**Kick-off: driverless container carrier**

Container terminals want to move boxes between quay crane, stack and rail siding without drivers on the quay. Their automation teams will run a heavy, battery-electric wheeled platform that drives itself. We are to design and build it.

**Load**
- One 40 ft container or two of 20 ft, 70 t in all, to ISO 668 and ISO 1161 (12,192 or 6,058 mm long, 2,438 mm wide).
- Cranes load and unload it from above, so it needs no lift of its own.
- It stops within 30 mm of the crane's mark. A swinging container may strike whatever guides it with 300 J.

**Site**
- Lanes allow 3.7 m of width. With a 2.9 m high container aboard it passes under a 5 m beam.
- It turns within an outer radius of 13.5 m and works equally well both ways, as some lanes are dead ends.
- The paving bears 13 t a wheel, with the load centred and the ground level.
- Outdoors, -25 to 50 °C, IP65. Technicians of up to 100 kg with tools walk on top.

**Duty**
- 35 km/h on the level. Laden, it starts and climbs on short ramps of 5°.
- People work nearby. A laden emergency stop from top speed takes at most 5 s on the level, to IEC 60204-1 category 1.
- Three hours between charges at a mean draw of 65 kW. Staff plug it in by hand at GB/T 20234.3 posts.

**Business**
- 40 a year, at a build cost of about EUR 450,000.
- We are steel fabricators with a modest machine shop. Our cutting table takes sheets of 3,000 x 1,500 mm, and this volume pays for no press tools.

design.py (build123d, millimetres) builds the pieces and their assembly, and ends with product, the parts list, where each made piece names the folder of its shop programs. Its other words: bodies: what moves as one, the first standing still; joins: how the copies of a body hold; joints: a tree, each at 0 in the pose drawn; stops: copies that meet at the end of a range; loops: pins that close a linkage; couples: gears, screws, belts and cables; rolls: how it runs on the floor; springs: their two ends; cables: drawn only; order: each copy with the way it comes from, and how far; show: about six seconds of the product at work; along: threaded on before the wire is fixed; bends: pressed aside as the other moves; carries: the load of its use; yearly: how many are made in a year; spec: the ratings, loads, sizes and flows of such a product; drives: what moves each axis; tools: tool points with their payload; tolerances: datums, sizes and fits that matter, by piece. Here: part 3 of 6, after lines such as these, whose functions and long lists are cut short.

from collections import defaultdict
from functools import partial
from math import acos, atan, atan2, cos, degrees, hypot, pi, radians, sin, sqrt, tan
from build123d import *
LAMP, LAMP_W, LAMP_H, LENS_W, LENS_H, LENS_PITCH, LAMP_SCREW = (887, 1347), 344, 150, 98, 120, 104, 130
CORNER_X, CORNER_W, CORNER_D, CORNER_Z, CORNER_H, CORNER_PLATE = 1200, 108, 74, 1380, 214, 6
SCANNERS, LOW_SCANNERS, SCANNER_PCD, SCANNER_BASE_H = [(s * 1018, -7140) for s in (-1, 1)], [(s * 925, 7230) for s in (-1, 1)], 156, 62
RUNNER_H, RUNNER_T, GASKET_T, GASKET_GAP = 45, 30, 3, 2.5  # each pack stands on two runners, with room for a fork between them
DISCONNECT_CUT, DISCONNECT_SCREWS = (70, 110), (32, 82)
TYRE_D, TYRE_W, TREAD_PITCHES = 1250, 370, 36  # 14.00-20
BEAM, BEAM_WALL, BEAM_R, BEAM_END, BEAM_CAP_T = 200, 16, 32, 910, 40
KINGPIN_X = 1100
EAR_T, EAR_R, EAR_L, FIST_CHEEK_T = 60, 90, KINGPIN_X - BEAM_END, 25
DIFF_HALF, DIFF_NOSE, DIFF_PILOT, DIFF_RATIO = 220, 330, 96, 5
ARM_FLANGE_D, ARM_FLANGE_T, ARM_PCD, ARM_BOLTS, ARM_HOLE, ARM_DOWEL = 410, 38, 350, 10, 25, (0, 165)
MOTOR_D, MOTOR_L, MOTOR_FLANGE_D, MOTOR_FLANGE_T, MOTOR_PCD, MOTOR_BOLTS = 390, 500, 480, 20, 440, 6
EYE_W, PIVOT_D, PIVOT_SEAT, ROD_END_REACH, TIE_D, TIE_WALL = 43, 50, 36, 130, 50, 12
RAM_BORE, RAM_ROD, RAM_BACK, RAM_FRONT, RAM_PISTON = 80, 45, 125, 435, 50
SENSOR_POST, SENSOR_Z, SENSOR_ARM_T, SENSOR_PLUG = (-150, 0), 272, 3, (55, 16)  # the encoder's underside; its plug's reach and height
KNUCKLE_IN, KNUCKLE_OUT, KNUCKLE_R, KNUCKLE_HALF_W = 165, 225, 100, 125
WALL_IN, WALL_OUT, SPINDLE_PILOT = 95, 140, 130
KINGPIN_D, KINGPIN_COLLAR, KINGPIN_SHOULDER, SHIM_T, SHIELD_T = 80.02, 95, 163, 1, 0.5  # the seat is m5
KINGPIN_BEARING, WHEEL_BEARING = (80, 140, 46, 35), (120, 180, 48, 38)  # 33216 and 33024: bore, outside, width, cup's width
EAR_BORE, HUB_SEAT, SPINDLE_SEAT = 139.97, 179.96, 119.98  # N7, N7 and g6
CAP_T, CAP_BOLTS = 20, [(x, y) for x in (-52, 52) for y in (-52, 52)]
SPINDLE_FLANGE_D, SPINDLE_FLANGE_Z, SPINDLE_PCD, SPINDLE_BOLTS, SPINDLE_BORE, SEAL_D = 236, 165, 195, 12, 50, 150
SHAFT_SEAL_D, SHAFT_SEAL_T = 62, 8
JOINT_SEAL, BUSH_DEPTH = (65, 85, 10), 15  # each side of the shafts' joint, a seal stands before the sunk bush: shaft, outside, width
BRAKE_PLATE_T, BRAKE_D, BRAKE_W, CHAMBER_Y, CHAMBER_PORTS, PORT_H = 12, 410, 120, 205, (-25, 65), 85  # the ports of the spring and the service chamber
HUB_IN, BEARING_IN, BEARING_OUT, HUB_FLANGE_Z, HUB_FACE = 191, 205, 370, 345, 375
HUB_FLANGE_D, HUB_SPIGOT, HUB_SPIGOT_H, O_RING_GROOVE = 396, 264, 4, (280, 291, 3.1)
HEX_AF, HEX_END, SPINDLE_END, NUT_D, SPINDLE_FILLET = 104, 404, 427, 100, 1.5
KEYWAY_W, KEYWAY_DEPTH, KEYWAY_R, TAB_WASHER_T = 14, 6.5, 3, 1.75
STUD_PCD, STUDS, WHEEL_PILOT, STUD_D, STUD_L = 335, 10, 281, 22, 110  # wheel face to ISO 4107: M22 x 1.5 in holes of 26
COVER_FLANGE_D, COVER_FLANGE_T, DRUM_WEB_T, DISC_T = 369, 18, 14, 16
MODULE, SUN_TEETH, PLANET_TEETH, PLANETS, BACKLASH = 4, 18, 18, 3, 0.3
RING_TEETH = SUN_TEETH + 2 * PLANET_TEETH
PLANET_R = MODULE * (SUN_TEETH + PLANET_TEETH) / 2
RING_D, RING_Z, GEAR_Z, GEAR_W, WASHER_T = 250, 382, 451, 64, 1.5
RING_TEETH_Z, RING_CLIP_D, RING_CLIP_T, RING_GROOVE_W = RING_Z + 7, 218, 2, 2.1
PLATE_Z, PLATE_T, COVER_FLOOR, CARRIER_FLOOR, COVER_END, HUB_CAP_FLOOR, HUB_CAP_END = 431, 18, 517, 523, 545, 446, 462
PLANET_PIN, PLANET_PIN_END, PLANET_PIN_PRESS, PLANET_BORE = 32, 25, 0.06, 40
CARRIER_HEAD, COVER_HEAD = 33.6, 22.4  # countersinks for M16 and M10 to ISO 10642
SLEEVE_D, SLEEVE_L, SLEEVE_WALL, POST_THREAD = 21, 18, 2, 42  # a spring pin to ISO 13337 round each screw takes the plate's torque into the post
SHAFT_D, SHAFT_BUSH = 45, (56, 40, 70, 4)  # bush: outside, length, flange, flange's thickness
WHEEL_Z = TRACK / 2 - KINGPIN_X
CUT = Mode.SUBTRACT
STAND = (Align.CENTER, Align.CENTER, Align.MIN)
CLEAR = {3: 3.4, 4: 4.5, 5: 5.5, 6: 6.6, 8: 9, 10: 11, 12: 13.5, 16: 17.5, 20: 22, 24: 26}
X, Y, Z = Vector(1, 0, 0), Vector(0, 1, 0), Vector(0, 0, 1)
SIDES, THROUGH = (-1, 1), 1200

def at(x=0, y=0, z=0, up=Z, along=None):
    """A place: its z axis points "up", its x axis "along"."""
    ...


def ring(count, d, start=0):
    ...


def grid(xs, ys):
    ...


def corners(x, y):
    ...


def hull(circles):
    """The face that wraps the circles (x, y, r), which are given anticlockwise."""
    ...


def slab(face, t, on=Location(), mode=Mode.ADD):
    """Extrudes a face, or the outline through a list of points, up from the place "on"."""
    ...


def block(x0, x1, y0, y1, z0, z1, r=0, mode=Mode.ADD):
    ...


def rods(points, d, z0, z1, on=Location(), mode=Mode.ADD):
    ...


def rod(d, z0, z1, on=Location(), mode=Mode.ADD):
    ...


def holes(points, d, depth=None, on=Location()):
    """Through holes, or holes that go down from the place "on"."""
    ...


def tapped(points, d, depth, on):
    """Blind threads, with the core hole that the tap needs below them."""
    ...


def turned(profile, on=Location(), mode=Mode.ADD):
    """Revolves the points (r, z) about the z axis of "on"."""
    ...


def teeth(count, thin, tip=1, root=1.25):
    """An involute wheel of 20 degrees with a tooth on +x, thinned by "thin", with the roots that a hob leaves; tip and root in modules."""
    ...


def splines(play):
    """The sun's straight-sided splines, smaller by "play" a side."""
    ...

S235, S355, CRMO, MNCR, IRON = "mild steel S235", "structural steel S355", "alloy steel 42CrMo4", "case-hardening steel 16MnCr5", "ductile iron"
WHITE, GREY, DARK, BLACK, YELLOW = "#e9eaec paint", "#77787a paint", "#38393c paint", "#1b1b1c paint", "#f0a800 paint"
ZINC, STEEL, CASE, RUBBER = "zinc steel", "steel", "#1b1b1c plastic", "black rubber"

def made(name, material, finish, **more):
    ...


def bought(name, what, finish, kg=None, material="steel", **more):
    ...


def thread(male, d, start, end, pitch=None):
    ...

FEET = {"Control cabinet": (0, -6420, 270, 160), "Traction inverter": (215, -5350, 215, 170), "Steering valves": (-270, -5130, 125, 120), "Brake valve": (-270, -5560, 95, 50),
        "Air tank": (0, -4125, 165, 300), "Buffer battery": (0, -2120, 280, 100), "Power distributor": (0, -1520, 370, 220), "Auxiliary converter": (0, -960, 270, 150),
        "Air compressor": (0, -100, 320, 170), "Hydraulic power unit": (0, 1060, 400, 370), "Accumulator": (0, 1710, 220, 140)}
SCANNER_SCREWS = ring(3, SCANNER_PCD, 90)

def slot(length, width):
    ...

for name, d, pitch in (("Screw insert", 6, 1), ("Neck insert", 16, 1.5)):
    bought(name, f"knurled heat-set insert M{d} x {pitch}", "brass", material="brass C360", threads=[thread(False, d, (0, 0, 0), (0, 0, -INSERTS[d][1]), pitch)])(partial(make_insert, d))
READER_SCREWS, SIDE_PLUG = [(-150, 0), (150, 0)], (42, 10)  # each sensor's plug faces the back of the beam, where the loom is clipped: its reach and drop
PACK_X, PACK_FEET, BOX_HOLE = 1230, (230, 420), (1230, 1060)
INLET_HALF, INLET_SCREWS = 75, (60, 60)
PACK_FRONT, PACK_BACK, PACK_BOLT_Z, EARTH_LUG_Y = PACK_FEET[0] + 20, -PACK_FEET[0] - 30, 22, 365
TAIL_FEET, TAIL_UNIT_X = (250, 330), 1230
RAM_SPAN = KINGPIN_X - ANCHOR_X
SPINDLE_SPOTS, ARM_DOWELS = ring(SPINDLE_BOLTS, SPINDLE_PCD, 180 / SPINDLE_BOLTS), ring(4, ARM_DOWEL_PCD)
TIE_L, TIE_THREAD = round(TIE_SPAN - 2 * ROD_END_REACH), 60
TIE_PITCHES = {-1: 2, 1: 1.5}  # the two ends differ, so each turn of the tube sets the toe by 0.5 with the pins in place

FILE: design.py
@made("Tie rod", S355, DARK, threads=[thread(False, 30, (0, 0, s * TIE_L / 2), (0, 0, s * (TIE_L / 2 - TIE_THREAD)), pitch) for s, pitch in TIE_PITCHES.items()])
def make_tie_rod():
    with BuildPart() as part:
        rod(TIE_D, -TIE_L / 2, TIE_L / 2)
        holes([(0, 0)], TIE_D - 2 * TIE_WALL)
        for s, pitch in TIE_PITCHES.items():
            holes([(0, 0)], 30, TIE_THREAD, at(z=s * TIE_L / 2, up=s * Z))
            holes([(0, 0)], 30 - pitch, TIE_THREAD + 8, at(z=s * TIE_L / 2, up=s * Z))
    return part.part


def eye(x, toward):
    """A swivel eye at x on the x axis, with its neck."""
    rods([(x, 0)], 96, -EYE_W / 2, EYE_W / 2)
    rod(40, 30, 85, at(x=x, up=toward * X))
    holes([(x, 0)], PIVOT_D)


def make_rod_end():
    with BuildPart() as part:
        eye(0, 1)
        rod(30, 85, ROD_END_REACH + 50, at(up=X))
    return part.part


def make_tie_rod_nut():
    with BuildPart() as part:
        hexagon(46, 0, 15)
        holes([(0, 0)], 30)
    return part.part


TIE_ENDS = {-1: ("Rod end", "Tie rod nut"), 1: ("Fine rod end", "Fine tie rod nut")}
for s, pitch in TIE_PITCHES.items():
    bought(TIE_ENDS[s][0], f"rod end 50 with spherical plain bush, shank M30 x {pitch}", ZINC, 3, threads=[thread(True, 30, (85, 0, 0), (ROD_END_REACH + 50, 0, 0), pitch)])(make_rod_end)
    bought(TIE_ENDS[s][1], f"thin nut M30 x {pitch}", ZINC, threads=[thread(False, 30, (0, 0, 0), (0, 0, 15), pitch)])(make_tie_rod_nut)

RAM = "hydraulic steering cylinder 80/45 x 260, 140 bar, swivel eyes, G1/2 ports"
RAM_PORTS = [(x, -70, 0) for x in (RAM_BACK + 10, RAM_FRONT - 10)]


@bought("Steering cylinder", RAM, BLACK, 17)
def make_steering_cylinder():
    with BuildPart() as part:
        eye(0, 1)
        turned([(0, 85), (20, 85), (50, RAM_BACK - 20), (50, RAM_FRONT + 40), (RAM_ROD / 2 + 0.05, RAM_FRONT + 40), (RAM_ROD / 2 + 0.05, RAM_FRONT),
                (RAM_BORE / 2, RAM_FRONT), (RAM_BORE / 2, RAM_BACK), (0, RAM_BACK)], at(up=X))
        rods([(x, 0) for x, _, _ in RAM_PORTS], 34, 45, 70, at(up=-Y))
    return part.part


@bought("Piston rod", RAM, "chrome", 9)
def make_piston_rod():
    piston = RAM_BACK + 120
    with BuildPart() as part:
        eye(RAM_SPAN, -1)
        rod(RAM_ROD, piston, RAM_SPAN - 85, at(up=X))
        rod(RAM_BORE - 0.1, piston, piston + RAM_PISTON, at(up=X))
    return part.part


# The encoder rides on its own shaft, which is screwed into the kingpin; a post on the ear only keeps its case from turning
ENCODER = "two-channel Hall steering angle encoder on its own sealed bearings, with M16 shaft and slotted torque arm, CAN, IP69K"
CAP_TOP, SENSOR_STUD = KNUCKLE_OUT + CAP_T, 40


@made("Sensor post", S235, ZINC)
def make_sensor_post():
    with BuildPart() as part:
        rod(20, 0, SENSOR_Z - BEAM / 2 - EAR_T)
        holes([(0, 0)], 10)
    return part.part


@bought("Angle sensor", ENCODER, CASE, 0.3, "aluminium 6061-T6")
def make_angle_sensor():
    reach, high = SENSOR_PLUG
    with BuildPart() as part:
        rod(76, 0, 28)
        slab(hull([(*SENSOR_POST, 14), (0, 0, 25)]), SENSOR_ARM_T)
        slab(slot(14, CLEAR[8]), SENSOR_ARM_T, Pos(*SENSOR_POST), CUT)
        rod(16, 30, reach, at(z=high, up=-X))
        rod(12.1, 0, 20.1, mode=CUT)
    return part.part


@bought("Sensor shaft", ENCODER, STEEL, 0.17, "stainless steel 304", threads=[thread(True, 16, (0, 0, CAP_TOP - SENSOR_Z), (0, 0, CAP_TOP - SENSOR_Z - SENSOR_STUD))])
def make_sensor_shaft():
    foot = CAP_TOP - SENSOR_Z
    with BuildPart() as part:  # its hexagon stands above the heads of the cap's bolts
        turned([(0, foot - SENSOR_STUD), (8, foot - SENSOR_STUD), (8, foot), (12, foot), (12, -3), (6, -3), (6, 20), (0, 20)])
        hexagon(24, -13, -3)
    return part.part


# ---------------------------------------------------------------- wheel ends
PLANET_SPOTS, POST_SPOTS = ring(PLANETS, 2 * PLANET_R), ring(PLANETS, 2 * PLANET_R, 60)
COVER_SCREWS, OIL_PLUG = ring(2, STUD_PCD, 180 / STUDS), ring(1, 224, 30)  # turned down, the plug drains the oil; turned level, it sets it
DRUM_Z = HUB_FACE + COVER_FLANGE_T
DISC_Z = DRUM_Z + DRUM_WEB_T


SPINDLE_START, SEAL_Z = WALL_OUT - 10, SPINDLE_END - SHAFT_SEAL_T - 2


@made("Spindle", CRMO, STEEL)
def make_spindle():
    pilot, flange, seal, seat, nut, bore, bush = SPINDLE_PILOT / 2 - 0.02, SPINDLE_FLANGE_D / 2, SEAL_D / 2, SPINDLE_SEAT / 2, NUT_D / 2, SPINDLE_BORE / 2, SHAFT_BUSH[0] / 2
    start, hexed, mouth, sunk = SPINDLE_START, BEARING_OUT - 2, JOINT_SEAL[1] / 2, SPINDLE_START + BUSH_DEPTH
    with BuildPart() as part:
        turned([(mouth + 1, start), (pilot - 1, start), (pilot, start + 1), (pilot, WALL_OUT), (flange, WALL_OUT), (flange, SPINDLE_FLANGE_Z), (seal, SPINDLE_FLANGE_Z), (seal, BEARING_IN - 3),
                (seal - 1, BEARING_IN), (seat, BEARING_IN, SPINDLE_FILLET), (seat, HEX_END - 2), (nut, HEX_END - 2), (nut, SPINDLE_END - 2), (nut - 2, SPINDLE_END), (SHAFT_SEAL_D / 2 + 1, SPINDLE_END),
                (SHAFT_SEAL_D / 2, SPINDLE_END - 1), (SHAFT_SEAL_D / 2, SEAL_Z), (bore, SEAL_Z), (bore, sunk + SHAFT_BUSH[1]), (bush, sunk + SHAFT_BUSH[1]), (bush, sunk + 1), (bush + 1, sunk), (mouth, sunk), (mouth, start + 1)])
        with BuildSketch(Plane.XY.offset(hexed)):  # the hexagon takes the ring gear's torque
            Circle(seat + 5)
            RegularPolygon(HEX_AF / 2 - 0.05, 6, major_radius=False, mode=CUT)
        extrude(amount=HEX_END - hexed, mode=CUT)
        block(nut - KEYWAY_DEPTH, nut + 10, -KEYWAY_W / 2, KEYWAY_W / 2, HEX_END, SPINDLE_END, KEYWAY_R, CUT)  # for the lock washer's tab
        holes(SPINDLE_SPOTS, CLEAR[20])
    return part.part


def radial_seal(shaft, outside, t):
    with BuildPart() as part:
        turned([(shaft / 2, 0), (outside / 2, 0), (outside / 2, t), (shaft / 2 + 2, t), (shaft / 2, t - 3)])
    return part.part


@bought("Shaft seal", "radial shaft seal DIN 3760, 45 x 62 x 8", RUBBER, material="rubber NBR")
def make_shaft_seal():
    return radial_seal(SHAFT_D, SHAFT_SEAL_D, SHAFT_SEAL_T)


@bought("Joint seal", "radial shaft seal with dust lip DIN 3760 AS, 65 x 85 x 10", RUBBER, material="rubber NBR")
def make_joint_seal():
    return radial_seal(*JOINT_SEAL)


@bought("Spindle cap", "rubber-cased sealing cap 62 x 8", RUBBER, material="rubber NBR")
def make_spindle_cap():
    with BuildPart() as part:
        rod(SHAFT_SEAL_D, 0, SHAFT_SEAL_T)
        holes([(0, 0)], SHAFT_SEAL_D - 6, SHAFT_SEAL_T - 2, at(up=-Z))
    return part.part


@bought("Shaft bush", "flanged oil-filled sintered bronze bush 45 x 56 x 40", "bronze", material="sintered bronze")
def make_shaft_bush():
    outside, length, flange, t = SHAFT_BUSH
    with BuildPart() as part:
        turned([(SHAFT_D / 2 + 0.04, -t), (flange / 2, -t), (flange / 2, 0), (outside / 2, 0), (outside / 2, length), (SHAFT_D / 2 + 0.04, length)])
    return part.part


def taper_cone(bore, outside, width, cup):
    """Inner ring and rollers of a tapered roller bearing, its back on z = 0."""
    r, rise = bore / 2, (outside - bore) / 2
    with BuildPart() as part:
        turned([(r + 2, 0), (r + 0.5 * rise, 0), (r + 0.5 * rise, 3), (r + 0.85 * rise - 0.03, width - cup), (r + 0.6 * rise - 0.03, width), (r, width), (r, 2)])
    return part.part


def taper_cup(bore, outside, width, cup):
    r, rise = bore / 2, (outside - bore) / 2
    with BuildPart() as part:
        turned([(r + 0.85 * rise, width - cup), (outside / 2, width - cup), (outside / 2, width - 1), (outside / 2 - 1, width), (r + 0.6 * rise, width)])
    return part.part


@bought("Wheel bearing cone", "tapered roller bearing 33024, 120 x 180 x 48", STEEL, 2.8)
def make_wheel_bearing_cone():
    return taper_cone(*WHEEL_BEARING)

@bought("Wheel bearing cup", "tapered roller bearing 33024, 120 x 180 x 48", STEEL, 1.4)
def make_wheel_bearing_cup():
    return taper_cup(*WHEEL_BEARING)


@bought("Kingpin bearing cone", "tapered roller bearing 33216, 80 x 140 x 46", STEEL, 1.9)
def make_kingpin_bearing_cone():
    return taper_cone(*KINGPIN_BEARING)


@bought("Kingpin bearing cup", "tapered roller bearing 33216, 80 x 140 x 46", STEEL, 1)
def make_kingpin_bearing_cup():
    return taper_cup(*KINGPIN_BEARING)


def spacer(outside, z0, z1):
    bore = WHEEL_BEARING[0] / 2 + 0.15
    with BuildPart() as part:
        turned([(bore, z0), (outside / 2, z0), (outside / 2, z1), (bore, z1)])
    return part.part


@made("Bearing spacer", "steel C45", STEEL)
def make_bearing_spacer():
    return spacer(140, BEARING_IN + WHEEL_BEARING[2], BEARING_OUT - WHEEL_BEARING[2] - SHIM_T)


@bought("Bearing shim", "shim rings DIN 988, 120 x 150, a set of about 1 mm", STEEL)
def make_bearing_shim():
    return spacer(150, 0, SHIM_T)  # chosen for each hub, to 0.02 to 0.08 of end play under the tightened nut


@made("Nut spacer", "steel C45", STEEL)
def make_nut_spacer():
    return spacer(140, BEARING_OUT, HEX_END)


@bought("Hub seal", "cassette shaft seal 150 x 180 x 13", RUBBER, 0.35, "rubber NBR")
def make_hub_seal():
    with BuildPart() as part:
        turned([(SEAL_D / 2, 0), (WHEEL_BEARING[1] / 2, 0), (WHEEL_BEARING[1] / 2, 13), (SEAL_D / 2 + 5, 13), (SEAL_D / 2, 9)])
    return part.part


@bought("Spindle nut", "lock nut KM 20, M100 x 2", STEEL, threads=[thread(False, NUT_D, (0, 0, 0), (0, 0, 18), 2)])
def make_spindle_nut():
    with BuildPart() as part:
        turned([(NUT_D / 2, 0), (65, 0), (65, 15), (60, 18), (NUT_D / 2, 18)])
        with PolarLocations(65, 4):
            Box(8, 10, 18, align=STAND, mode=CUT)
    return part.part


@bought("Lock washer", "tab washer DIN 5406, MB 20", STEEL)
def make_lock_washer():
    with BuildPart() as part:  # its inner tab lies in the spindle's keyway, and an outer one is bent into the nut; the other tabs are drawn as a rim
        rod(136, 0, TAB_WASHER_T)
        holes([(0, 0)], NUT_D + 0.2)
        block(NUT_D / 2 - 3.5, NUT_D / 2 + 2, -6, 6, 0, TAB_WASHER_T)
        block(62, 62 + TAB_WASHER_T, -4.5, 4.5, 0, 9)
    return part.part


@bought("Wheel stud", "wheel stud M22 x 1.5 x 110 with head and knurled neck, class 10.9", ZINC, threads=[thread(True, STUD_D, (0, 0, 55), (0, 0, STUD_L), 1.5)])
def make_wheel_stud():
    with BuildPart() as part:
        turned([(0, -8), (17, -8), (17, 0), (STUD_D / 2, 0), (STUD_D / 2, STUD_L - 1.5), (STUD_D / 2 - 1.5, STUD_L), (0, STUD_L)])
    return part.part


@bought("Wheel nut", "wheel nut DIN 74361-3, M22 x 1.5, with captive thrust washer 46, class 10", ZINC, threads=[thread(False, STUD_D, (0, 0, 0), (0, 0, 27), 1.5)])
def make_wheel_nut():
    with BuildPart() as part:
        turned([(0, 0), (23, 0), (23, 6), (19, 10), (0, 10)])
        hexagon(32, 10, 27)
        holes([(0, 0)], STUD_D)
    return part.part


HUB_SKIN = [(111, HUB_IN), (116, HUB_FLANGE_Z, 14), (HUB_FLANGE_D / 2 - 1, HUB_FLANGE_Z, 4), (HUB_FLANGE_D / 2, HUB_FACE)]
HUB_CORE = 166


@made("Hub", IRON, DARK, threads=[thread(False, 10, (x, y, HUB_FACE), (x, y, HUB_FLANGE_Z)) for x, y in COVER_SCREWS])
def make_hub():
    seat, top, width = HUB_SEAT / 2, HUB_FACE + HUB_SPIGOT_H, WHEEL_BEARING[2]
    inner, outer, depth = O_RING_GROOVE
    with BuildPart() as part:
        turned([*HUB_SKIN, (HUB_SPIGOT / 2 - 0.05, HUB_FACE), (HUB_SPIGOT / 2 - 0.05, top), (seat, top), (seat, BEARING_OUT - width), (HUB_CORE / 2, BEARING_OUT - width),
                (HUB_CORE / 2, BEARING_IN + width), (seat, BEARING_IN + width), (seat, HUB_IN)])
        turned([(inner / 2, HUB_FACE - depth), (outer / 2, HUB_FACE - depth), (outer / 2, HUB_FACE), (inner / 2, HUB_FACE)], mode=CUT)
        holes(ring(STUDS, STUD_PCD), STUD_D)
        holes(COVER_SCREWS, 10)
    return part.part


def cover_profile(floor_z, end, stock=0):
    """A flanged cup that is drawn from the sand along z; "stock" is left on the flange and on the wheel's pilot."""
    pilot, flange, low, high = WHEEL_PILOT / 2 - 0.1 + stock, COVER_FLANGE_D / 2, HUB_FACE - stock, DRUM_Z + stock
    lean = stock / COVER_FLANGE_T
    return [(0, floor_z), (127.3, floor_z, 3), (130 + 2.7 * stock / (floor_z - HUB_FACE), low), (flange + lean, low), (flange - 1 - lean, high), (pilot + stock / 3, high, *[2] * bool(stock)), (pilot, DISC_Z + DISC_T + 2), (139.5, DISC_Z + DISC_T + 2), (137, end, 10), (0, end)]


def cover_holes():
    holes([(0, 0)], HUB_SPIGOT, HUB_SPIGOT_H + 1, at(z=HUB_FACE, up=-Z))
    holes(ring(STUDS, STUD_PCD), 25)
    holes(OIL_PLUG, 16)
    with Locations(*[Pos(x, y, DRUM_Z) for x, y in COVER_SCREWS]):  # these keep the cover shut while the wheel is off
        CounterSinkHole(CLEAR[10] / 2, COVER_HEAD / 2, COVER_FLANGE_T, 90)


def carrier_blank(stock=0):
    """The cup with three posts between the planets, and pads that the planets bear on."""
    with BuildPart(mode=Mode.PRIVATE) as part:
        turned(cover_profile(CARRIER_FLOOR, COVER_END, stock))
        for x, y in POST_SPOTS:
            turned([(0, PLATE_Z + PLATE_T - stock), (23, PLATE_Z + PLATE_T - stock), (26, CARRIER_FLOOR + 1), (0, CARRIER_FLOOR + 1)], Pos(x, y))
        for x, y in PLANET_SPOTS:
            turned([(0, COVER_FLOOR - stock), (29, COVER_FLOOR - stock), (30, CARRIER_FLOOR + 1), (0, CARRIER_FLOOR + 1)], Pos(x, y))
    return part.part


@made("Planet carrier", IRON, DARK)
def make_planet_carrier():
    with BuildPart() as part:
        add(carrier_blank())
        cover_holes()
        holes(PLANET_SPOTS, PLANET_PIN_END)
        holes(POST_SPOTS, SLEEVE_D, SLEEVE_L / 2, at(z=PLATE_Z + PLATE_T, up=-Z))
        tapped(POST_SPOTS, 16, POST_THREAD, at(z=PLATE_Z + PLATE_T, up=-Z))
    return part.part


@made("Hub cap", IRON, DARK)
def make_hub_cap():
    with BuildPart() as part:
        turned(cover_profile(HUB_CAP_FLOOR, HUB_CAP_END))
        cover_holes()
    return part.part


@made("Carrier plate", "steel C45", STEEL)
def make_carrier_plate():
    with BuildPart() as part:
        turned([(42, PLATE_Z), (99, PLATE_Z), (99, PLATE_Z + PLATE_T), (42, PLATE_Z + PLATE_T)])
        holes(PLANET_SPOTS, PLANET_PIN_END)
        with Locations(*[at(x, y, PLATE_Z, up=-Z) for x, y in POST_SPOTS]):
            CounterSinkHole(SLEEVE_D / 2, CARRIER_HEAD / 2, counter_sink_angle=90)
    return part.part


@bought("Carrier sleeve", "slotted spring pin ISO 13337, 21 x 18", "blackened steel", material="spring steel")
def make_carrier_sleeve():
    with BuildPart() as part:
        rod(SLEEVE_D, -SLEEVE_L / 2, SLEEVE_L / 2)
        holes([(0, 0)], SLEEVE_D - 2 * SLEEVE_WALL)
        block(0, SLEEVE_D, -1, 1, -SLEEVE_L / 2, SLEEVE_L / 2, mode=CUT)
    return part.part


@bought("Carrier screw, thread lock", "countersunk socket screw ISO 10642 M16 x 55, class 10.9", "blackened steel", threads=[thread(True, 16, (0, 0, -9), (0, 0, -55))])
def make_carrier_screw():
    with BuildPart() as part:
        turned([(0, -55), (8, -55), (8, 8 - CARRIER_HEAD / 2), (CARRIER_HEAD / 2, 0), (0, 0)])
        hexagon(10, -5, 0, CUT)
    return part.part


@made("Planet pin", MNCR, STEEL)
def make_planet_pin():
    r, slip, tight, low, end = PLANET_PIN / 2 - 0.01, PLANET_PIN_END / 2 - 0.01, (PLANET_PIN_END + PLANET_PIN_PRESS) / 2, PLATE_Z + PLATE_T, COVER_END - 2
    with BuildPart() as part:
        turned([(0, PLATE_Z), (slip - 1, PLATE_Z), (slip, PLATE_Z + 1), (slip, low), (r, low), (r, COVER_FLOOR), (tight, COVER_FLOOR), (tight, end - 2), (tight - 1, end), (0, end)])
    return part.part


@bought("Planet needles", "needle roller bearing cage K 32 x 40 x 64, two rows", STEEL, 0.18)
def make_planet_needles():
    with BuildPart() as part:
        rod(PLANET_BORE - 0.04, GEAR_Z, GEAR_Z + GEAR_W)
        holes([(0, 0)], PLANET_PIN)
    return part.part


@bought("Thrust washer", "bronze thrust washer 32 x 54 x 1.5", "bronze", material="phosphor bronze")
def make_thrust_washer():
    with BuildPart() as part:
        rod(54, 0, WASHER_T)
        holes([(0, 0)], PLANET_PIN + 0.2)
    return part.part


@made("Planet gear", MNCR, STEEL)
def make_planet_gear():
    with BuildPart() as part:
        slab(teeth(PLANET_TEETH, BACKLASH / 2), GEAR_W)
        holes([(0, 0)], PLANET_BORE)
    return part.part


@made("Sun gear", MNCR, STEEL)
def make_sun_gear():
    with BuildPart() as part:
        slab(teeth(SUN_TEETH, BACKLASH / 2), GEAR_W)
        slab(splines(0), GEAR_W, mode=CUT)
    return part.part


@bought("Sun circlip", "snap ring DIN 471, 34 x 1.5", "blackened steel", material="spring steel", flexible=True)
def make_sun_circlip():
    with BuildPart() as part:
        rod(42, 0, 1.5)
        holes([(0, 0)], 32.3)
        block(0, 25, -2, 2, 0, 1.5, mode=CUT)
    return part.part


RING_GROOVES = (RING_TEETH_Z - RING_GROOVE_W, HEX_END)  # a retaining ring each side of the carrier's teeth locates the ring gear


def ring_gap():
    """The room inside the ring gear: a wheel of as many teeth, with tip and root exchanged."""
    return teeth(RING_TEETH, -BACKLASH / 2, tip=1.25, root=0.9)


@made("Ring gear", CRMO, STEEL)
def make_ring_gear():
    with BuildPart() as part:
        rod(RING_D, RING_Z, GEAR_Z + GEAR_W - 2)
        slab(ring_gap(), GEAR_Z + GEAR_W - RING_Z, Pos(0, 0, RING_Z), CUT)
        for z in RING_GROOVES:
            rod(RING_CLIP_D, z, z + RING_GROOVE_W, mode=CUT)
    return part.part


@bought("Ring circlip", "light snap ring for a bore of 210, 2 thick", "blackened steel", material="spring steel", flexible=True)
def make_ring_circlip():
    with BuildPart() as part:
        rod(RING_CLIP_D - 0.1, 0, RING_CLIP_T)
        holes([(0, 0)], RING_CLIP_D - 14)
        block(0, RING_CLIP_D, -16, 16, 0, RING_CLIP_T, mode=CUT)
    return part.part


@made("Ring carrier", CRMO, STEEL)
def make_ring_carrier():
    with BuildPart() as part:
        slab(teeth(RING_TEETH, 0), HEX_END - RING_TEETH_Z, Pos(0, 0, RING_TEETH_Z))
        rod(146, BEARING_OUT, RING_TEETH_Z)
        slab(ring(6, HEX_AF / cos(pi / 6), -180 / RING_TEETH), HEX_END - BEARING_OUT, Pos(0, 0, BEARING_OUT), CUT)
    return part.part


@bought("Wheel brake", "air wedge drum brake 410 x 120, 18000 N m, with service chamber, spring parking chamber and wheel speed sensor", BLACK, 42)
def make_wheel_brake():
    plate = SPINDLE_FLANGE_Z + BRAKE_PLATE_T
    with BuildPart() as part:
        turned([(175, plate + 8), (BRAKE_D / 2 - 0.7, plate + 8), (BRAKE_D / 2 - 0.7, plate + 8 + BRAKE_W), (175, plate + 8 + BRAKE_W)])  # the two lined shoes
        block(-45, 45, -250, 250, plate, HUB_FLANGE_Z, mode=CUT)
        for s in SIDES:  # wedge and anchor
            block(-48, 48, s * 165 - 28, s * 165 + 28, plate, plate + 90, 8)
        rod(440, SPINDLE_FLANGE_Z, plate)
        holes([(0, 0)], SEAL_D + 0.5)
        holes(SPINDLE_SPOTS, CLEAR[20])
        rods([(0, CHAMBER_Y - 25)], 60, 95, SPINDLE_FLANGE_Z)
        turned([(0, -60), (68, -60, 20), (68, 10), (75, 10), (75, 30), (68, 30), (68, 100, 20), (0, 100)], Pos(0, CHAMBER_Y))
        rods(grid([CHAMBER_Y], CHAMBER_PORTS), 24, -PORT_H, PORT_H, at(up=X))  # the pair that faces down is plugged
    return part.part


@bought("Brake drum", "brake drum 410 x 120, 10 holes on 335", DARK, 50, "cast iron")
def make_brake_drum():
    r, mouth = BRAKE_D / 2, SPINDLE_FLANGE_Z + BRAKE_PLATE_T + 3
    with BuildPart() as part:
        turned([(r, mouth), (r + 24, mouth), (r + 24, mouth + 25), (r + 16, mouth + 33), (r + 14, DISC_Z, 14), (WHEEL_PILOT / 2, DISC_Z), (WHEEL_PILOT / 2, DRUM_Z), (r, DRUM_Z, 4)])
        holes(ring(STUDS, STUD_PCD), CLEAR[24])
    return part.part


WHEEL = "wheel: port tyre 14.00-20 on a 10.00-20 rim, 12 t, 10 holes on 335"
RIM_R, RIM_HALF = 254, 127


@bought("Rim", WHEEL, "#b9bbbe paint", 72)
def make_rim():
    with BuildPart() as part:
        half = [(RIM_R - 10, RIM_HALF + 14), (RIM_R + 38, RIM_HALF + 14), (RIM_R + 38, RIM_HALF), (RIM_R, RIM_HALF)]
        turned([(r, WHEEL_Z + z) for r, z in half] + [(r, WHEEL_Z - z) for r, z in half[::-1]])
        rod(2 * RIM_R - 10, DISC_Z, DISC_Z + DISC_T)
        holes([(0, 0)], WHEEL_PILOT)
        holes(ring(STUDS, STUD_PCD), CLEAR[24])
        holes(ring(STUDS // 2, 430, 18), 40)
    return part.part


@bought("Tyre", WHEEL, RUBBER, 135, "rubber NR")
def make_tyre():
    r, w, step = TYRE_D / 2, TYRE_W / 2, 360 / TREAD_PITCHES
    both = lambda half: [(p[0], WHEEL_Z + p[1], *p[2:]) for p in half] + [(p[0], WHEEL_Z - p[1], *p[2:]) for p in half[::-1]]
    long = pi * r / TREAD_PITCHES - 7
    hexagonal = [(-long, -19), (0, -37), (long, -19), (long, 19), (0, 37), (-long, 19)]
    shoulder = [(-long, 120), (0, 102), (long, 120), (long - 10, w + 5), (10 - long, w + 5)]
    rows = [(hexagonal, 0), *[([(x, s * (y + 67)) for x, y in hexagonal], 0.5) for s in SIDES], *[([(x, s * (y - 5)) for x, y in shoulder], 0) for s in SIDES]]
    crown = sqrt(r ** 2 - long ** 2)
    with BuildPart(mode=Mode.PRIVATE) as pitch:  # one pitch of the tread's blocks
        for points, shift in rows:
            slab(points, 90, Rot(0, 0, shift * step) * at(x=crown - 90, z=WHEEL_Z, up=X))
        for s in SIDES:
            slab([(crown + 2, WHEEL_Z + s * (w - 55)), (crown - 14, WHEEL_Z + s * (w - 8)), (crown - 95, WHEEL_Z + s * (w + 0.5)), (crown - 95, WHEEL_Z + s * (w + 9)), (crown + 2, WHEEL_Z + s * (w + 9))], 120, at(y=60, up=-Y), CUT)
    with BuildPart() as part:
        turned(both([(RIM_R, RIM_HALF), (RIM_R + 40, RIM_HALF), (r - 250, w), (r - 150, w), (r - 22, w - 22)]), Rot(0, 0, step / 2))
        with PolarLocations(0, TREAD_PITCHES):
            add(pitch.part)
        turned(both([(RIM_R - 1, RIM_HALF - 35), (RIM_R + 50, RIM_HALF - 32), (r - 240, w - 35), (r - 150, w - 35), (r - 95, w - 75)]), mode=CUT)
    return part.part


# ---------------------------------------------------------------- traction
DIFF = f"axle drive set for 28 t: spiral bevel differential gearbox {DIFF_RATIO}:1 with two half shafts on constant-velocity joints, greased for life in clamped boots"
MOTOR = "liquid-cooled permanent-magnet traction motor 130 kW, 850 N m lasting, 1700 N m peak, 3400 rpm, 614 V, with resolver"
CROWN_BORE_END, JOINT_R, JOINT_BALL, COLLAR_R = 90, 62, 46, JOINT_SEAL[0] / 2


@bought("Outer shaft", DIFF, STEEL, 9)
def make_outer_shaft():
    r, collar, top = SHAFT_D / 2, SPINDLE_START + BUSH_DEPTH - SHAFT_BUSH[3] - 0.3, GEAR_Z + GEAR_W
    with BuildPart() as part:
        rod(2 * JOINT_R, -8, JOINT_R)
        Sphere(JOINT_R + 1, mode=Mode.INTERSECT)  # the bell is round about the kingpin's axis, with a seat for the boot
        turned([(0, 0), (COLLAR_R, 0), (COLLAR_R, collar), (r, collar), (r, GEAR_Z), (0, GEAR_Z)])
        Sphere(JOINT_BALL + 0.05, mode=CUT)
        slab(splines(0.03), GEAR_W, Pos(0, 0, GEAR_Z))
        turned([(0, top), (16.15, top), (16.15, top + 1.6), (17, top + 1.6), (16, top + 5), (0, top + 5)])
    return part.part


@bought("Inner shaft", DIFF, STEEL, 15)
def make_inner_shaft():
    r, collar, end = SHAFT_D / 2, BEAM_END + BEAM_CAP_T - BUSH_DEPTH + SHAFT_BUSH[3] + 0.3 - KINGPIN_X, CROWN_BORE_END - KINGPIN_X
    with BuildPart() as part:
        Sphere(JOINT_BALL)  # the joint's inner race, balls and cage, on the kingpin's axis
        turned([(0, end + 90), (r, end + 90), (r, collar), (COLLAR_R, collar), (COLLAR_R, collar + 20), (r, collar + 30), (r, -30), (0, -30)])
        slab(splines(0.03), 90, Pos(0, 0, end))
    return part.part


@bought("Joint boot", DIFF, RUBBER, 0.35, "rubber CR")
def make_joint_boot():
    r, wall = SHAFT_D / 2, 3.5
    folds = [(JOINT_R, 10), (JOINT_R, -6), (69, -16), (59, -26), (65, -37), (47, -46), (55, -57), (35, -66), (43, -77), (27, -88), (32, -97), (r, -104), (r, -120)]
    with BuildPart() as part:  # its folds stay clear of the bell at full lock; the two steel bands that clamp it on the bell and on the shaft are drawn with it
        turned(folds + [(a + wall, z) for a, z in folds[::-1]])
        for a, z in ((JOINT_R + wall, -3), (r + wall, -117)):
            turned([(a - 1, z), (a + 1, z), (a + 1, z + 10), (a - 1, z + 10)])
    return part.part


DIFF_THREADS = [thread(False, 24, (s * DIFF_HALF, y, x), (s * (DIFF_HALF - 46), y, x)) for s in SIDES for x, y in ring(ARM_BOLTS, ARM_PCD)]
DIFF_THREADS += [thread(False, 16, (x, -DIFF_NOSE, z), (x, 30 - DIFF_NOSE, z)) for x, z in ring(MOTOR_BOLTS, MOTOR_PCD)]


@bought("Differential housing", DIFF, DARK, 160, IRON, threads=DIFF_THREADS)
def make_differential_housing():
    r, flange = 212, ARM_FLANGE_D / 2
    with BuildPart() as part:
        half = [(0, DIFF_HALF + 15), (DIFF_PILOT / 2 - 0.03, DIFF_HALF + 15), (DIFF_PILOT / 2 - 0.03, DIFF_HALF), (flange, DIFF_HALF), (flange, DIFF_HALF - 54), (r - 25, DIFF_HALF - 62), (r, DIFF_HALF - 110, 40)]
        turned(half + [(p[0], -p[1], *p[2:]) for p in half[::-1]], at(up=X))
        turned([(0, 100), (150, 100), (130, DIFF_NOSE - 60), (170, DIFF_NOSE - 30), (MOTOR_FLANGE_D / 2, DIFF_NOSE - 30), (MOTOR_FLANGE_D / 2, DIFF_NOSE), (0, DIFF_NOSE)], at(up=-Y))
        rod(2 * r - 36, -100, 100, at(up=X), CUT)
        rod(100.1, -175, 175, at(up=X), CUT)
        rod(60, -DIFF_HALF - 15, DIFF_HALF + 15, at(up=X), CUT)
        turned([(0, 100), (52, 100), (52, 205), (35.05, 205), (35.05, 290), (47, 290), (47, 310), (150, 310), (150, DIFF_NOSE), (0, DIFF_NOSE)], at(up=-Y), CUT)
        for s in SIDES:
            holes([(y, x) for x, y in ring(ARM_BOLTS, ARM_PCD)], 24, 46, at(x=s * DIFF_HALF, up=s * X))
            rod(20, DIFF_HALF - 25, DIFF_HALF, at(y=-s * ARM_DOWEL[1], up=s * X), CUT)
        holes(ring(MOTOR_BOLTS, MOTOR_PCD), 16, 30, at(y=-DIFF_NOSE, up=-Y))
    return part.part


@bought("Crown wheel", DIFF, STEEL, 62)
def make_crown_wheel():
    with BuildPart() as part:  # with its cage and side gears; the teeth are left undrawn
        turned([(0, -174.9), (50, -174.9), (50, -95), (105, -95), (105, -70), (190, -70), (190, -38.5), (120, -24.5), (105, -24.5), (105, 60), (50, 95), (50, 174.9), (0, 174.9)], at(up=X))
        for s in SIDES:
            slab(splines(0), 90, at(x=s * CROWN_BORE_END, up=s * X, along=Z), CUT)
    return part.part


@bought("Bevel pinion", DIFF, STEEL, 5)
def make_bevel_pinion():
    with BuildPart() as part:
        turned([(0, 120), (24, 120), (38, 190), (45, 196), (45, 204.9), (35, 204.9), (35, 290.1), (45, 290.1), (45, 309), (0, 309)], at(up=-Y))
        slab(splines(0), 60, at(y=-249, up=-Y), CUT)
    return part.part


MOTOR_PLUGS = {name: (35 * n - 105, MOTOR_D / 2 + 22, MOTOR_L - 190) for n, name in enumerate(("earth", "U", "V", "W", "resolver", "motor coolant"))}


@bought("Traction motor", MOTOR, "#9b9ea3 paint", 170, "aluminium A356")
def make_traction_motor():
    r = MOTOR_D / 2
    with BuildPart() as part:
        turned([(0, -8), (149.95, -8), (149.95, 0), (MOTOR_FLANGE_D / 2, 0), (MOTOR_FLANGE_D / 2, MOTOR_FLANGE_T), (r, MOTOR_FLANGE_T), (r, MOTOR_L - 40), (r - 25, MOTOR_L - 20), (70, MOTOR_L - 20), (65, MOTOR_L), (0, MOTOR_L)])
        block(-125, 95, r - 40, r + 40, MOTOR_L - 170, MOTOR_L - 20, 10)  # terminal box
        rods([p[:2] for p in MOTOR_PLUGS.values()], 30, MOTOR_L - 190, MOTOR_L - 165)
        turned([(0, -8), (30.05, -8), (30.05, 40), (133, 40), (133, MOTOR_L - 60), (30.05, MOTOR_L - 60), (30.05, MOTOR_L - 25), (0, MOTOR_L - 25)], mode=CUT)
        holes(ring(MOTOR_BOLTS, MOTOR_PCD), CLEAR[16])
    return part.part


@bought("Traction rotor", MOTOR, STEEL, 90)
def make_traction_rotor():
    with BuildPart() as part:
        turned([(0, -21), (30, -21), (30, 40.1), (45, 40.1), (45, 50), (131.5, 50), (131.5, MOTOR_L - 70), (45, MOTOR_L - 70), (45, MOTOR_L - 60.1), (30, MOTOR_L - 60.1), (30, MOTOR_L - 30), (0, MOTOR_L - 30)])
        slab(splines(0.03), 55, Pos(0, 0, -76))
    return part.part


# ---------------------------------------------------------------- lamps and sensors
NECK = [thread(True, 16, (0, 0, 0), (0, 0, -14), 1.5)]


def on_neck(profile, side_plug=False):
    """A round device that screws into a tapped hole, M16 x 1.5, with its cable through the neck, or on a swivelling M12 plug at its side."""
    with BuildPart() as part:
        turned([(0, -14), (8, -14), (8, 0), *profile])
        if side_plug:
            rod(14, 0, SIDE_PLUG[0], at(z=SIDE_PLUG[1], up=-Y))
    return part.part


LAMP_UNIT = "LED lamp cluster 24 V 12 W: stop and tail, turn, white; IP67"


@bought("Lamp bezel", LAMP_UNIT, CASE, 0.7, "PC", threads=[thread(False, 6, (s * LAMP_SCREW, 0, 0), (s * LAMP_SCREW, 0, 10)) for s in SIDES])
def make_lamp_bezel():
    with BuildPart() as part:
        block(-LAMP_W / 2, LAMP_W / 2, -LAMP_H / 2, LAMP_H / 2, 0, 22, 16)
        fillet(part.edges().group_by(Axis.Z)[-1], 4)
        for x in (-LENS_PITCH, 0, LENS_PITCH):
            block(x - LENS_W / 2, x + LENS_W / 2, -LENS_H / 2, LENS_H / 2, 14, 22, 6, CUT)
        rod(24, -20, 0)
        holes([(s * LAMP_SCREW, 0) for s in SIDES], 6, 10, at(up=-Z))
    return part.part


def make_lens():
    with BuildPart() as part:
        block(-LENS_W / 2, LENS_W / 2, -LENS_H / 2, LENS_H / 2, 14, 21, 6)
        with Locations(Pos(0, 0, 21)), GridLocations(21, 19, 4, 6):
            Cone(7, 3, 2, align=STAND)
    return part.part


for name, colour in (("Red lens", "#c4100f plastic"), ("Amber lens", "#f2440c plastic"), ("White lens", "#fff3d6 plastic")):
    bought(name, LAMP_UNIT, colour, material="PC")(make_lens)


@bought("Rod antenna", "rod antenna 5G and Wi-Fi on a sprung foot, M16", CASE, 0.4, "PA6-GF30", threads=NECK)
def make_rod_antenna():
    return on_neck([(46, 0), (46, 18, 4), (23, 20), (22, 130), (44, 132, 2), (44, 142, 2), (18, 145), (15, 282, 8), (0, 282)])


@bought("Satellite puck", "GNSS antenna, M16", CASE, 0.15, "ASA", threads=NECK)
def make_satellite_puck():
    return on_neck([(45, 0), (45, 10), (20, 22), (18, 40, 6), (0, 40)])


SCANNER = "laser scanner, 360 degrees, 24 V 10 W, Ethernet, IP67"


@bought("Laser scanner", SCANNER, CASE, 0.8, "PC", threads=NECK)
def make_laser_scanner():
    return on_neck([(56, 0), (56, 50), (0, 50)])


@bought("Scanner hood", SCANNER, "#f0a800 plastic", 0.25, "PC")
def make_scanner_hood():
    with BuildPart() as part:
        turned([(0, 50), (57, 50), (57, 84, 6), (16, 86), (14, 90), (0, 90)])
    return part.part


@made("Scanner base", "aluminium 6061-T6", "black anodised")
def make_scanner_base():
    with BuildPart() as part:
        turned([(50, 0), (86, 0), (86, 6), (70, 6), (70, SCANNER_BASE_H - 1), (69, SCANNER_BASE_H), (8, SCANNER_BASE_H), (8, SCANNER_BASE_H - 12), (50, SCANNER_BASE_H - 12)])
        holes(SCANNER_SCREWS, CLEAR[5])
    return part.part


@bought("Scanner ring", "rubber buffer ring 136 x 158 x 22", "#c48a48 plastic", 0.1, "rubber NR")
def make_scanner_ring():
    with BuildPart() as part:
        turned([(68, -20), (79, -20, 7), (79, 2, 7), (68, 2)])  # it is stretched 3% onto its base
    return part.part


STOP_UNIT = "emergency stop button in its box, two channels, IP67"


@bought("Stop button box", STOP_UNIT, "#f0a800 plastic", 0.25, "PC", threads=NECK)
def make_stop_button_box():
    with BuildPart() as part:
        block(-41, 41, -40, 40, 0, 68, 14)
        fillet(part.edges().group_by(Axis.Z)[-1], 8)
        rod(16, -14, 0)
        rod(22, 68, 76)
    return part.part


@bought("Stop button", STOP_UNIT, "#55504a plastic", material="PC")
def make_stop_button():
    with BuildPart() as part:
        turned([(0, 40), (18, 40), (18, 52, 5), (0, 54)], at(z=34, up=-Y))
    return part.part


@bought("Side stop button", "emergency stop button with guard, two channels, M16, IP67", "#c9a23a plastic", 0.08, "PC", threads=NECK)
def make_side_stop_button():
    return on_neck([(30, 0), (30, 14), (12, 14), (12, 18), (20, 18), (20, 28, 5), (0, 30)])


@bought("Reset button", "key switch that resets the stop circuit, M16, IP67", "#9b9c9f plastic", 0.06, "PC", threads=NECK)
def make_reset_button():
    return on_neck([(24, 0), (24, 16, 4), (14, 16), (14, 26, 3), (0, 26)])


@bought("Side marker", "LED side marker lamp 24 V 1 W, M16", "#d8d9db plastic", 0.08, "PC", threads=NECK)
def make_side_marker():
    return on_neck([(34, 0), (32, 28, 12), (0, 28)])


@bought("Deck vent", "breather vent with membrane, M16", "#d8d9db plastic", 0.06, "PA6", threads=NECK)
def make_deck_vent():
    return on_neck([(42, 0), (42, 10, 4), (22, 11), (20, 20, 4), (0, 20)])


@bought("Light sensor", "daylight sensor 24 V, M16", "#1f7f9a plastic", 0.06, "PC", threads=NECK)
def make_light_sensor():
    return on_neck([(26, 0), (26, 12), (18, 14), (18, 58, 14), (0, 58)])


@bought("Radio box", "5G radio modem 24 V 8 W, IP67, M16", "#d0d1d3 plastic", 0.9, "ASA", threads=NECK)
def make_radio_box():
    with BuildPart() as part:
        block(-72, 72, -40, 40, 0, 90, 8)
        rod(16, -14, 0)
    return part.part


@bought("Deck camera", "container position camera 24 V 6 W, Ethernet, IP67, M16", "#b9babd paint", 1.6, "aluminium A380", threads=NECK)
def make_deck_camera():
    with BuildPart() as part:
        block(-78, 78, -60, 60, 18, 122)
        fillet(part.edges(), 14)
        turned([(0, -14), (8, -14), (8, 0), (45, 0), (40, 20), (0, 20)])
        rod(50, 55, 66, at(z=70, up=-X) * Pos(0, 0, 18))
    return part.part


@bought("Corner lidar", "solid-state lidar 24 V 8 W, Ethernet, IP67", "#55a5c8 plastic", 0.35, "PC")
def make_corner_lidar():
    with BuildPart() as part:
        block(-36, 36, -27, 27, 0, 64, 6)
        block(-29, 29, -22, 22, 64, CORNER_D + 1, 6)
    return part.part


@bought("Corner camera", "camera 24 V 3 W, Ethernet, IP67", CASE, 0.3, "PC")
def make_corner_camera():
    with BuildPart() as part:
        turned([(0, 0), (34, 0), (34, 64), (28, 64), (28, CORNER_D + 6, 2), (19, CORNER_D + 6), (14, CORNER_D), (0, CORNER_D + 3)])
    return part.part


@bought("Corner beacon", "ultra-wideband positioning tag 24 V, M16", CASE, 0.1, "PC", threads=NECK)
def make_corner_beacon():
    return on_neck([(30, 0), (28, 34, 6), (16, 34), (14, 30), (0, 30)])


@bought("Ultrasonic head", "ultrasonic ground sensor 24 V, M16", "#9b9c9f plastic", 0.1, "PBT-GF30", threads=NECK)
def make_ultrasonic_head():
    return on_neck([(26, 0), (26, 18), (21, 20), (21, 52, 6), (0, 52)], True)


@bought("Warning sounder", "warning sounder 24 V 3 W, 100 dB, M16, IP67", "#f0a800 plastic", 0.06, "PBT-GF30", threads=NECK)
def make_warning_sounder():
    return on_neck([(24, 0), (24, 24, 4), (0, 24)], True)


@bought("Obstacle radar", "safety radar sensor 24 V 3 W, IP67", "#f0a800 plastic", 0.45, "PBT-GF30")
def make_obstacle_radar():
    with BuildPart() as part:
        block(-36, 36, -52, 30, 0, 82)
        block(-31, 31, -58, -52, 8, 74)
        turned([(0, 58), (19, 58), (16, 64), (8, 64), (8, 61), (0, 61)], at(z=42, up=-Y))
    return part.part


@bought("Transponder reader", "UHF reader for ground transponders, for mounting on steel, range 1 m, 24 V, CAN", "#d8d9db plastic", 0.6, "PA6-GF30")
def make_transponder_reader():
    with BuildPart() as part:
        block(-195, 195, -45, 45, 0, 14, 6)
        holes(READER_SCREWS, CLEAR[8])
    return part.part


SWITCH_H = 55


@bought("Bumper switch", "pressure-wave switch, two break contacts, M16", CASE, 0.1, "PA6-GF30", threads=NECK)
def make_bumper_switch():
    return on_neck([(30, 0), (30, 40, 5), (4, 40), (4, SWITCH_H), (0, SWITCH_H)], True)  # the hose goes on the nipple at its top


@bought("Bumper pad", "flat rubber stop 76 x 8 with M8 stud", "#454648 plastic", 0.05, "rubber NR", threads=[thread(True, 8, (0, 0, 0), (0, 0, -10))])
def make_bumper_pad():
    with BuildPart() as part:
        turned([(0, -10), (4, -10), (4, 0), (38, 0), (36, 6), (16, 7), (14, 11), (0, 11)])
    return part.part


@bought("Large washer", "sealing washer 11 x 48 x 3", "#9b9c9f paint", material="stainless steel 304")
def make_large_washer():
    with BuildPart() as part:
        turned([(5.5, 0), (24, 0), (22, 3), (5.5, 3)])
    return part.part


@bought("Panel washer", "washer ISO 7094, 11 x 34 x 3", "#9b9c9f paint", material="stainless steel 304")
def make_panel_washer():
    with BuildPart() as part:
        turned([(5.5, 0), (17, 0), (17, 3), (5.5, 3)])
    return part.part


@bought("Service disconnect", "manual service disconnect with 350 A fuse, 1000 V, on a sealed flange, with sealed touch-proof plugs, IP67", CASE, 0.9, "PA6-GF30 V0")
def make_service_disconnect():
    with BuildPart() as part:
        block(-45, 45, -70, 70, 0, 45, 12)
        block(-58, 58, -12, 12, 25, 62, 5)
        block(-45, 45, -94, 94, 0, 4, 10)
        block(2 - DISCONNECT_CUT[0] / 2, DISCONNECT_CUT[0] / 2 - 2, 2 - DISCONNECT_CUT[1] / 2, DISCONNECT_CUT[1] / 2 - 2, -14, 0, 10)  # the housing of the two plugs
        holes(corners(*DISCONNECT_SCREWS), CLEAR[8])
    return part.part


@bought("Box vent", "battery pressure relief vent, M16", CASE, 0.15, "PA6-GF30 V0", threads=NECK)
def make_box_vent():
    return on_neck([(22, 0), (22, 18), (38, 20), (38, 42, 8), (0, 44)])


# ---------------------------------------------------------------- supply, hydraulics, air, cooling and controls
FOOT_T, PLUG_H = 10, 25
# Each unit's keyed plugs and ports: the height of the face that they stand on, and where
PLUGS = {"Battery pack": (470, {"first": (-150, -300), "last": (-150, 300), "cells": (100, 0), "coolant": (200, 0)}),
         "Power distributor": (240, {"left +": (-240, 0), "left -": (-80, 0), "right -": (80, 0), "right +": (240, 0), "near +": (240, -150), "near -": (160, -150), "far +": (-240, -150), "far -": (-160, -150),
                                     "signal": (0, -190), "converter": (0, 150), "chiller": (-160, 150), "charge": (240, 150), "left cells": (-300, -60), "right cells": (300, -60),
                                     "inlet": (320, -125), "stop": (-80, -190), "converter bus": (120, 190), "chiller bus": (-240, 190)}),
         "Auxiliary converter": (180, {"supply": (-20, -90), "24 V": (100, -90), "0 V": (40, -90), "compressor": (-150, 90), "pump": (-60, 90), "signal": (170, -90), "stop": (220, 20), "sensors": (60, 90)}),
         "Buffer battery": (230, {"near": (180, -50), "far": (-180, -50), "24 V": (100, 50), "0 V": (40, 50), "radiator": (-180, 50), "switch": (-80, 50)}),
         "Traction inverter": (130, {"U": (-150, 120), "V": (-100, 120), "W": (-50, 120), "resolver": (0, 120), "motor coolant": (50, 120), "earth": (-170, 70), "+": (120, -40), "-": (40, -40), "coolant": (120, 40), "signal": (-45, -120), "stop": (0, -120)}),
         "Steering valves": (130, {**{n: (50 * (n % 4) - 75, 90 - 60 * (n // 4)) for n in range(8)}, "pressure": (-70, -50), "return": (0, -50), "signal": (70, -100), "stop": (30, -105)}),
         "Brake valve": (110, {**{n: (36 * (n % 4) - 54, 45 - 30 * (n // 4)) for n in range(8)}, "supply 1": (-54, -15), "supply 2": (-54, -45), "signal": (18, -45), "stop": (54, -45)}),
         "Air tank": (305, {"out": (0, -250), "in": (0, 250), "through": (0, 190)}),
         "Air compressor": (340, {"supply": (-150, 0), "near": (200, -50), "far": (200, 50)}),
         "Hydraulic power unit": (430, {"supply": (-200, -200), "near pressure": (120, -300), "near return": (220, -300), "far pressure": (220, 250), "far return": (120, 250), "accumulator": (320, 310),
                                        "drain": (270, 310), "sensors": (60, -200)}),
         "Accumulator": (195, {"accumulator": (420, -35), "drain": (360, -35), "stop": (390, 35)}),
         "Radiator": (300, {"near": (-200, 70), "far": (-200, 0), "supply": (-130, 50), "enable": (-130, -50)}),
         "Chiller": (300, {"left": (-200, -70), "right": (-200, 0), "supply": (-130, 50), "signal": (-130, -35)})}


def footing(a, b, d):
    """Two mounting rails with a bolt hole at each end."""
    for s in SIDES:
        block(s * a - 22, s * a + 22, -b - 22, b + 22, 0, FOOT_T, 8)
    holes(corners(a, b), CLEAR[d])


def plugs(name, d=32):
    high, points = PLUGS[name]
    rods(points.values(), d, high - 20, high + PLUG_H)

def boxed_unit(name, a, b, d=12, ribs=0, plug=32):
    """A closed case between two mounting rails, with a lid, ribs and plugs."""
    high = PLUGS[name][0]
    with BuildPart() as part:
        block(18 - a, a - 18, -b - 15, b + 15, 0, high - 14, 14)
        block(20 - a, a - 20, -b - 13, b + 13, high - 14, high, 12)
        for k in range(ribs):
            x = (k - (ribs - 1) / 2) * (2 * a - 80) / ribs
            block(x - 4, x + 4, -b - 25, b + 25, 15, high - 25)
        footing(a, b, d)
        plugs(name, plug)
    return part.part


@bought("Battery pack", "lithium iron phosphate battery pack 205 V 173 Ah, 35.4 kWh, with coolant plate, cell monitor and thermistors, IP67", "#5d6873 paint", 295, "aluminium 6061-T6")
def make_battery_pack():
    b, high = PACK_FEET[1], PLUGS["Battery pack"][0]
    with BuildPart() as part:
        block(-300, 300, 25 - b, b - 25, 0, high, 25)
        block(-308, 308, 22 - b, b - 22, 120, 135, 28)
        block(PACK_BACK, PACK_FRONT + FOOT_T, -b - 22, b + 22, 0, FOOT_T)
        for s in SIDES:  # the lugs that are bolted to the runners' fronts
            block(PACK_FRONT, PACK_FRONT + FOOT_T, s * b - 22, s * b + 22, 4 - RUNNER_H, 0)
            holes([(0, 0)], CLEAR[12], FOOT_T, at(PACK_FRONT + FOOT_T, s * b, PACK_BOLT_Z - RUNNER_H, X))
        plugs("Battery pack", 44)
    return part.part


@bought("Power distributor", "distribution unit 750 V 600 A: fuses, two main, two traction and two charge contactors with mirror contacts, precharge, insulation monitor, GB/T 27930 charge controller, IP67", "#9b9ea3 paint", 65, "aluminium A356")
def make_power_distributor():
    return boxed_unit("Power distributor", *FEET["Power distributor"][2:], plug=44)


@bought("Auxiliary converter", "auxiliary converter 614 V: 24 V 6 kW supply and two 22 kW pump inverters with safe torque off, sensor inputs, CAN, IP67", "#9b9ea3 paint", 32, "aluminium A380")
def make_auxiliary_converter():
    return boxed_unit("Auxiliary converter", *FEET["Auxiliary converter"][2:], ribs=9)


@bought("Buffer battery", "sealed lead buffer for the controls, 24 V 100 Ah, with a 300 A main fuse, three of 40 A and an under-voltage cut-off", CASE, 58, "PP")
def make_buffer_battery():
    return boxed_unit("Buffer battery", *FEET["Buffer battery"][2:])


@bought("Traction inverter", "traction inverter 614 V, 260 A lasting, 520 A peak, liquid-cooled, safe torque off, IP67", "#9b9ea3 paint", 26, "aluminium A380")
def make_traction_inverter():
    return boxed_unit("Traction inverter", *FEET["Traction inverter"][2:], ribs=7)


@bought("Steering valves", "steering valve block for two axles: proportional valves 24 V, pilot checks, reliefs, and a spring-closed inlet shut-off valve with position switch, G1/2", "#2d4f7c paint", 34)
def make_steering_valves():
    a, b = FEET["Steering valves"][2:]
    with BuildPart() as part:
        add(boxed_unit("Steering valves", a, b, plug=28))
        rods([(-50, 65), (50, 65)], 56, -b - 80, b + 80, at(up=-Y))  # solenoids
        rod(50, a - 20, a + 60, at(y=-50, z=65, up=-X))  # the shut-off valve's
    return part.part


@bought("Brake valve", "electro-pneumatic brake module 24 V: two proportional service circuits with pressure sensors and wheel slip control, and twin spring brake valves that vent to apply", DARK, 7, "aluminium A380")
def make_brake_valve():
    return boxed_unit("Brake valve", *FEET["Brake valve"][2:], d=8, plug=22)


@bought("Air tank", "air reservoir 45 l, 10 bar, with inlet check valve, safety valve and drain", "#2d4f7c paint", 17)
def make_air_tank():
    a, b = FEET["Air tank"][2:]
    with BuildPart() as part:
        turned([(0, -400), (140, -400, 100), (140, 400, 100), (0, 400)], at(z=165, up=-Y))
        for s in SIDES:
            block(-90, 90, s * b - 20, s * b + 20, 0, 70)
            block(-a - 22, a + 22, s * b - 20, s * b + 20, 0, FOOT_T)
        turned([(0, -397), (137, -397, 97), (137, 397, 97), (0, 397)], at(z=165, up=-Y), CUT)
        holes(corners(a, b), CLEAR[12])
        plugs("Air tank", 28)
    return part.part


@bought("Air compressor", "oil-free air compressor 4 kW, 10 bar, with dryer", "#4f565e paint", 62, "aluminium A356")
def make_air_compressor():
    a, b = FEET["Air compressor"][2:]
    with BuildPart() as part:
        block(-a - 22, a + 22, -b - 22, b + 22, 0, FOOT_T, 10)
        rod(230, -280, 20, at(z=140, up=X))  # motor
        block(-230, -70, -60, 60, FOOT_T, 340, 10)
        for k in range(6):  # finned cylinder
            block(10, 110, -110, 110, 40 + 45 * k, 60 + 45 * k, 15)
        block(20, 100, -90, 90, FOOT_T, 290, 10)
        turned([(0, FOOT_T), (80, FOOT_T), (80, 340, 10), (0, 340)], Pos(200, 0))  # dryer
        holes(corners(a, b), CLEAR[12])
        plugs("Air compressor", 26)
    return part.part


@bought("Hydraulic power unit", "hydraulic power unit 18 kW: pressure-compensated piston pump, 140 bar, 0 to 70 l/min, with 120 l tank, filter, check and relief valve, 5 kW oil cooler, and sensors for pressure, level and temperature", "#2d4f7c paint", 305)
def make_hydraulic_power_unit():
    a, b = FEET["Hydraulic power unit"][2:]
    with BuildPart() as part:
        block(-a - 22, a + 22, -b - 22, b + 22, 0, FOOT_T, 10)
        block(-20, 360, -340, 340, FOOT_T, 430, 25)  # tank
        rod(300, -100, 330, at(x=-200, z=175, up=-Y))  # motor
        rod(170, -300, -100, at(x=-200, z=175, up=-Y))  # pump
        block(-280, -120, -280, -120, FOOT_T, 430, 12)
        rods([(200, 0)], 130, 430, 540)  # filter
        block(-360, -50, 315, 365, FOOT_T, 400)  # oil cooler
        for k in range(10):
            block(-350, -60, 365, 375, 45 + 34 * k, 57 + 34 * k)
        holes(corners(a, b), CLEAR[12])
        plugs("Hydraulic power unit")
    return part.part


@bought("Accumulator", "bladder accumulator 20 l, 140 bar, on saddles, with safety block: relief valve, two-channel pressure switch, and a 24 V dump valve that its spring opens", BLACK, 64)
def make_accumulator():
    a, b = FEET["Accumulator"][2:]
    with BuildPart() as part:
        turned([(0, -360), (110, -360, 90), (110, 330, 90), (0, 330)], at(z=135, up=X))
        block(325, 450, -60, 60, 75, PLUGS["Accumulator"][0], 6)
        plugs("Accumulator")
        for s in SIDES:
            block(s * a - 20, s * a + 20, -60, 60, 0, 60)
            block(s * a - 22, s * a + 22, -b - 22, b + 22, 0, FOOT_T)
        holes(corners(a, b), CLEAR[12])
    return part.part


def cooler(name, heater=False):
    """A finned core that faces outward, with two fans behind it."""
    a, b = TAIL_FEET
    with BuildPart() as part:
        block(-a - 22, a + 22, -b - 22, b + 22, 0, FOOT_T, 10)
        block(110, 210, 25 - b, b - 25, FOOT_T, 400)
        for k in range(11):
            block(210, 222, 35 - b, b - 35, 40 + 32 * k, 52 + 32 * k)
        rods([(s * 152, 210) for s in SIDES], 290, 10, 110, at(up=X))
        block(-225, -70, -150, 250, FOOT_T, PLUGS[name][0], 15)
        if heater:
            block(-210, -90, -280, -145, FOOT_T, 240, 25)
        holes(corners(a, b), CLEAR[12])
        plugs(name)
    return part.part


@bought("Radiator", "radiator 15 kW with two fans 24 V 250 W and coolant pump 120 W, each with its own driver and a common enable input", DARK, 38, "aluminium 3003-H14")
def make_radiator():
    return cooler("Radiator")


@bought("Chiller", "battery chiller 8 kW, 614 V, with fans, coolant pump and a 7 kW PTC coolant heater with thermostat and thermal fuse, CAN", DARK, 60, "aluminium 3003-H14")
def make_chiller():
    return cooler("Chiller", heater=True)


@bought("Charge inlet", "charge inlet GB/T 20234.3, 250 A, with flap and drive interlock", CASE, 1.2, "PA6-GF30 V0")
def make_charge_inlet():
    with BuildPart() as part:
        block(-INLET_HALF, INLET_HALF, -INLET_HALF, INLET_HALF, 0, 6, 10)
        turned([(0, -50), (45, -50), (45, 0), (55, 6), (55, 40, 8), (0, 44)])
        holes(corners(*INLET_SCREWS), CLEAR[8])
    return part.part


@bought("Main switch", "two-pole battery isolator 24 V 150 A with padlockable handle, on a flange, IP67", "#c4100f plastic", 0.8, "PA6-GF30 V0")
def make_main_switch():
    with BuildPart() as part:
        block(-INLET_HALF, INLET_HALF, -INLET_HALF, INLET_HALF, 0, 6, 10)
        turned([(0, -50), (40, -50), (40, 6), (36, 20, 4), (0, 20)])
        block(-9, 9, -42, 42, 20, 48, 8)
        holes([(28, 36)], 9, on=at(up=X))  # for the padlock
        holes(corners(*INLET_SCREWS), CLEAR[8])
    return part.part


CABINET_H, CABINET_HALF, CABINET_FLOOR = 150, (250, 200), 4
LID_SCREWS = corners(CABINET_HALF[0] - 14, CABINET_HALF[1] - 14)
BOARD, BOARD_AT, BOARD_SCREWS, BOSS_H = (160, 100), (-120, 0), grid((-75, 0, 75), (-45, 45)), 16
COMPUTER_AT, COMPUTER_SCREWS = (115, 0), corners(92, 110)
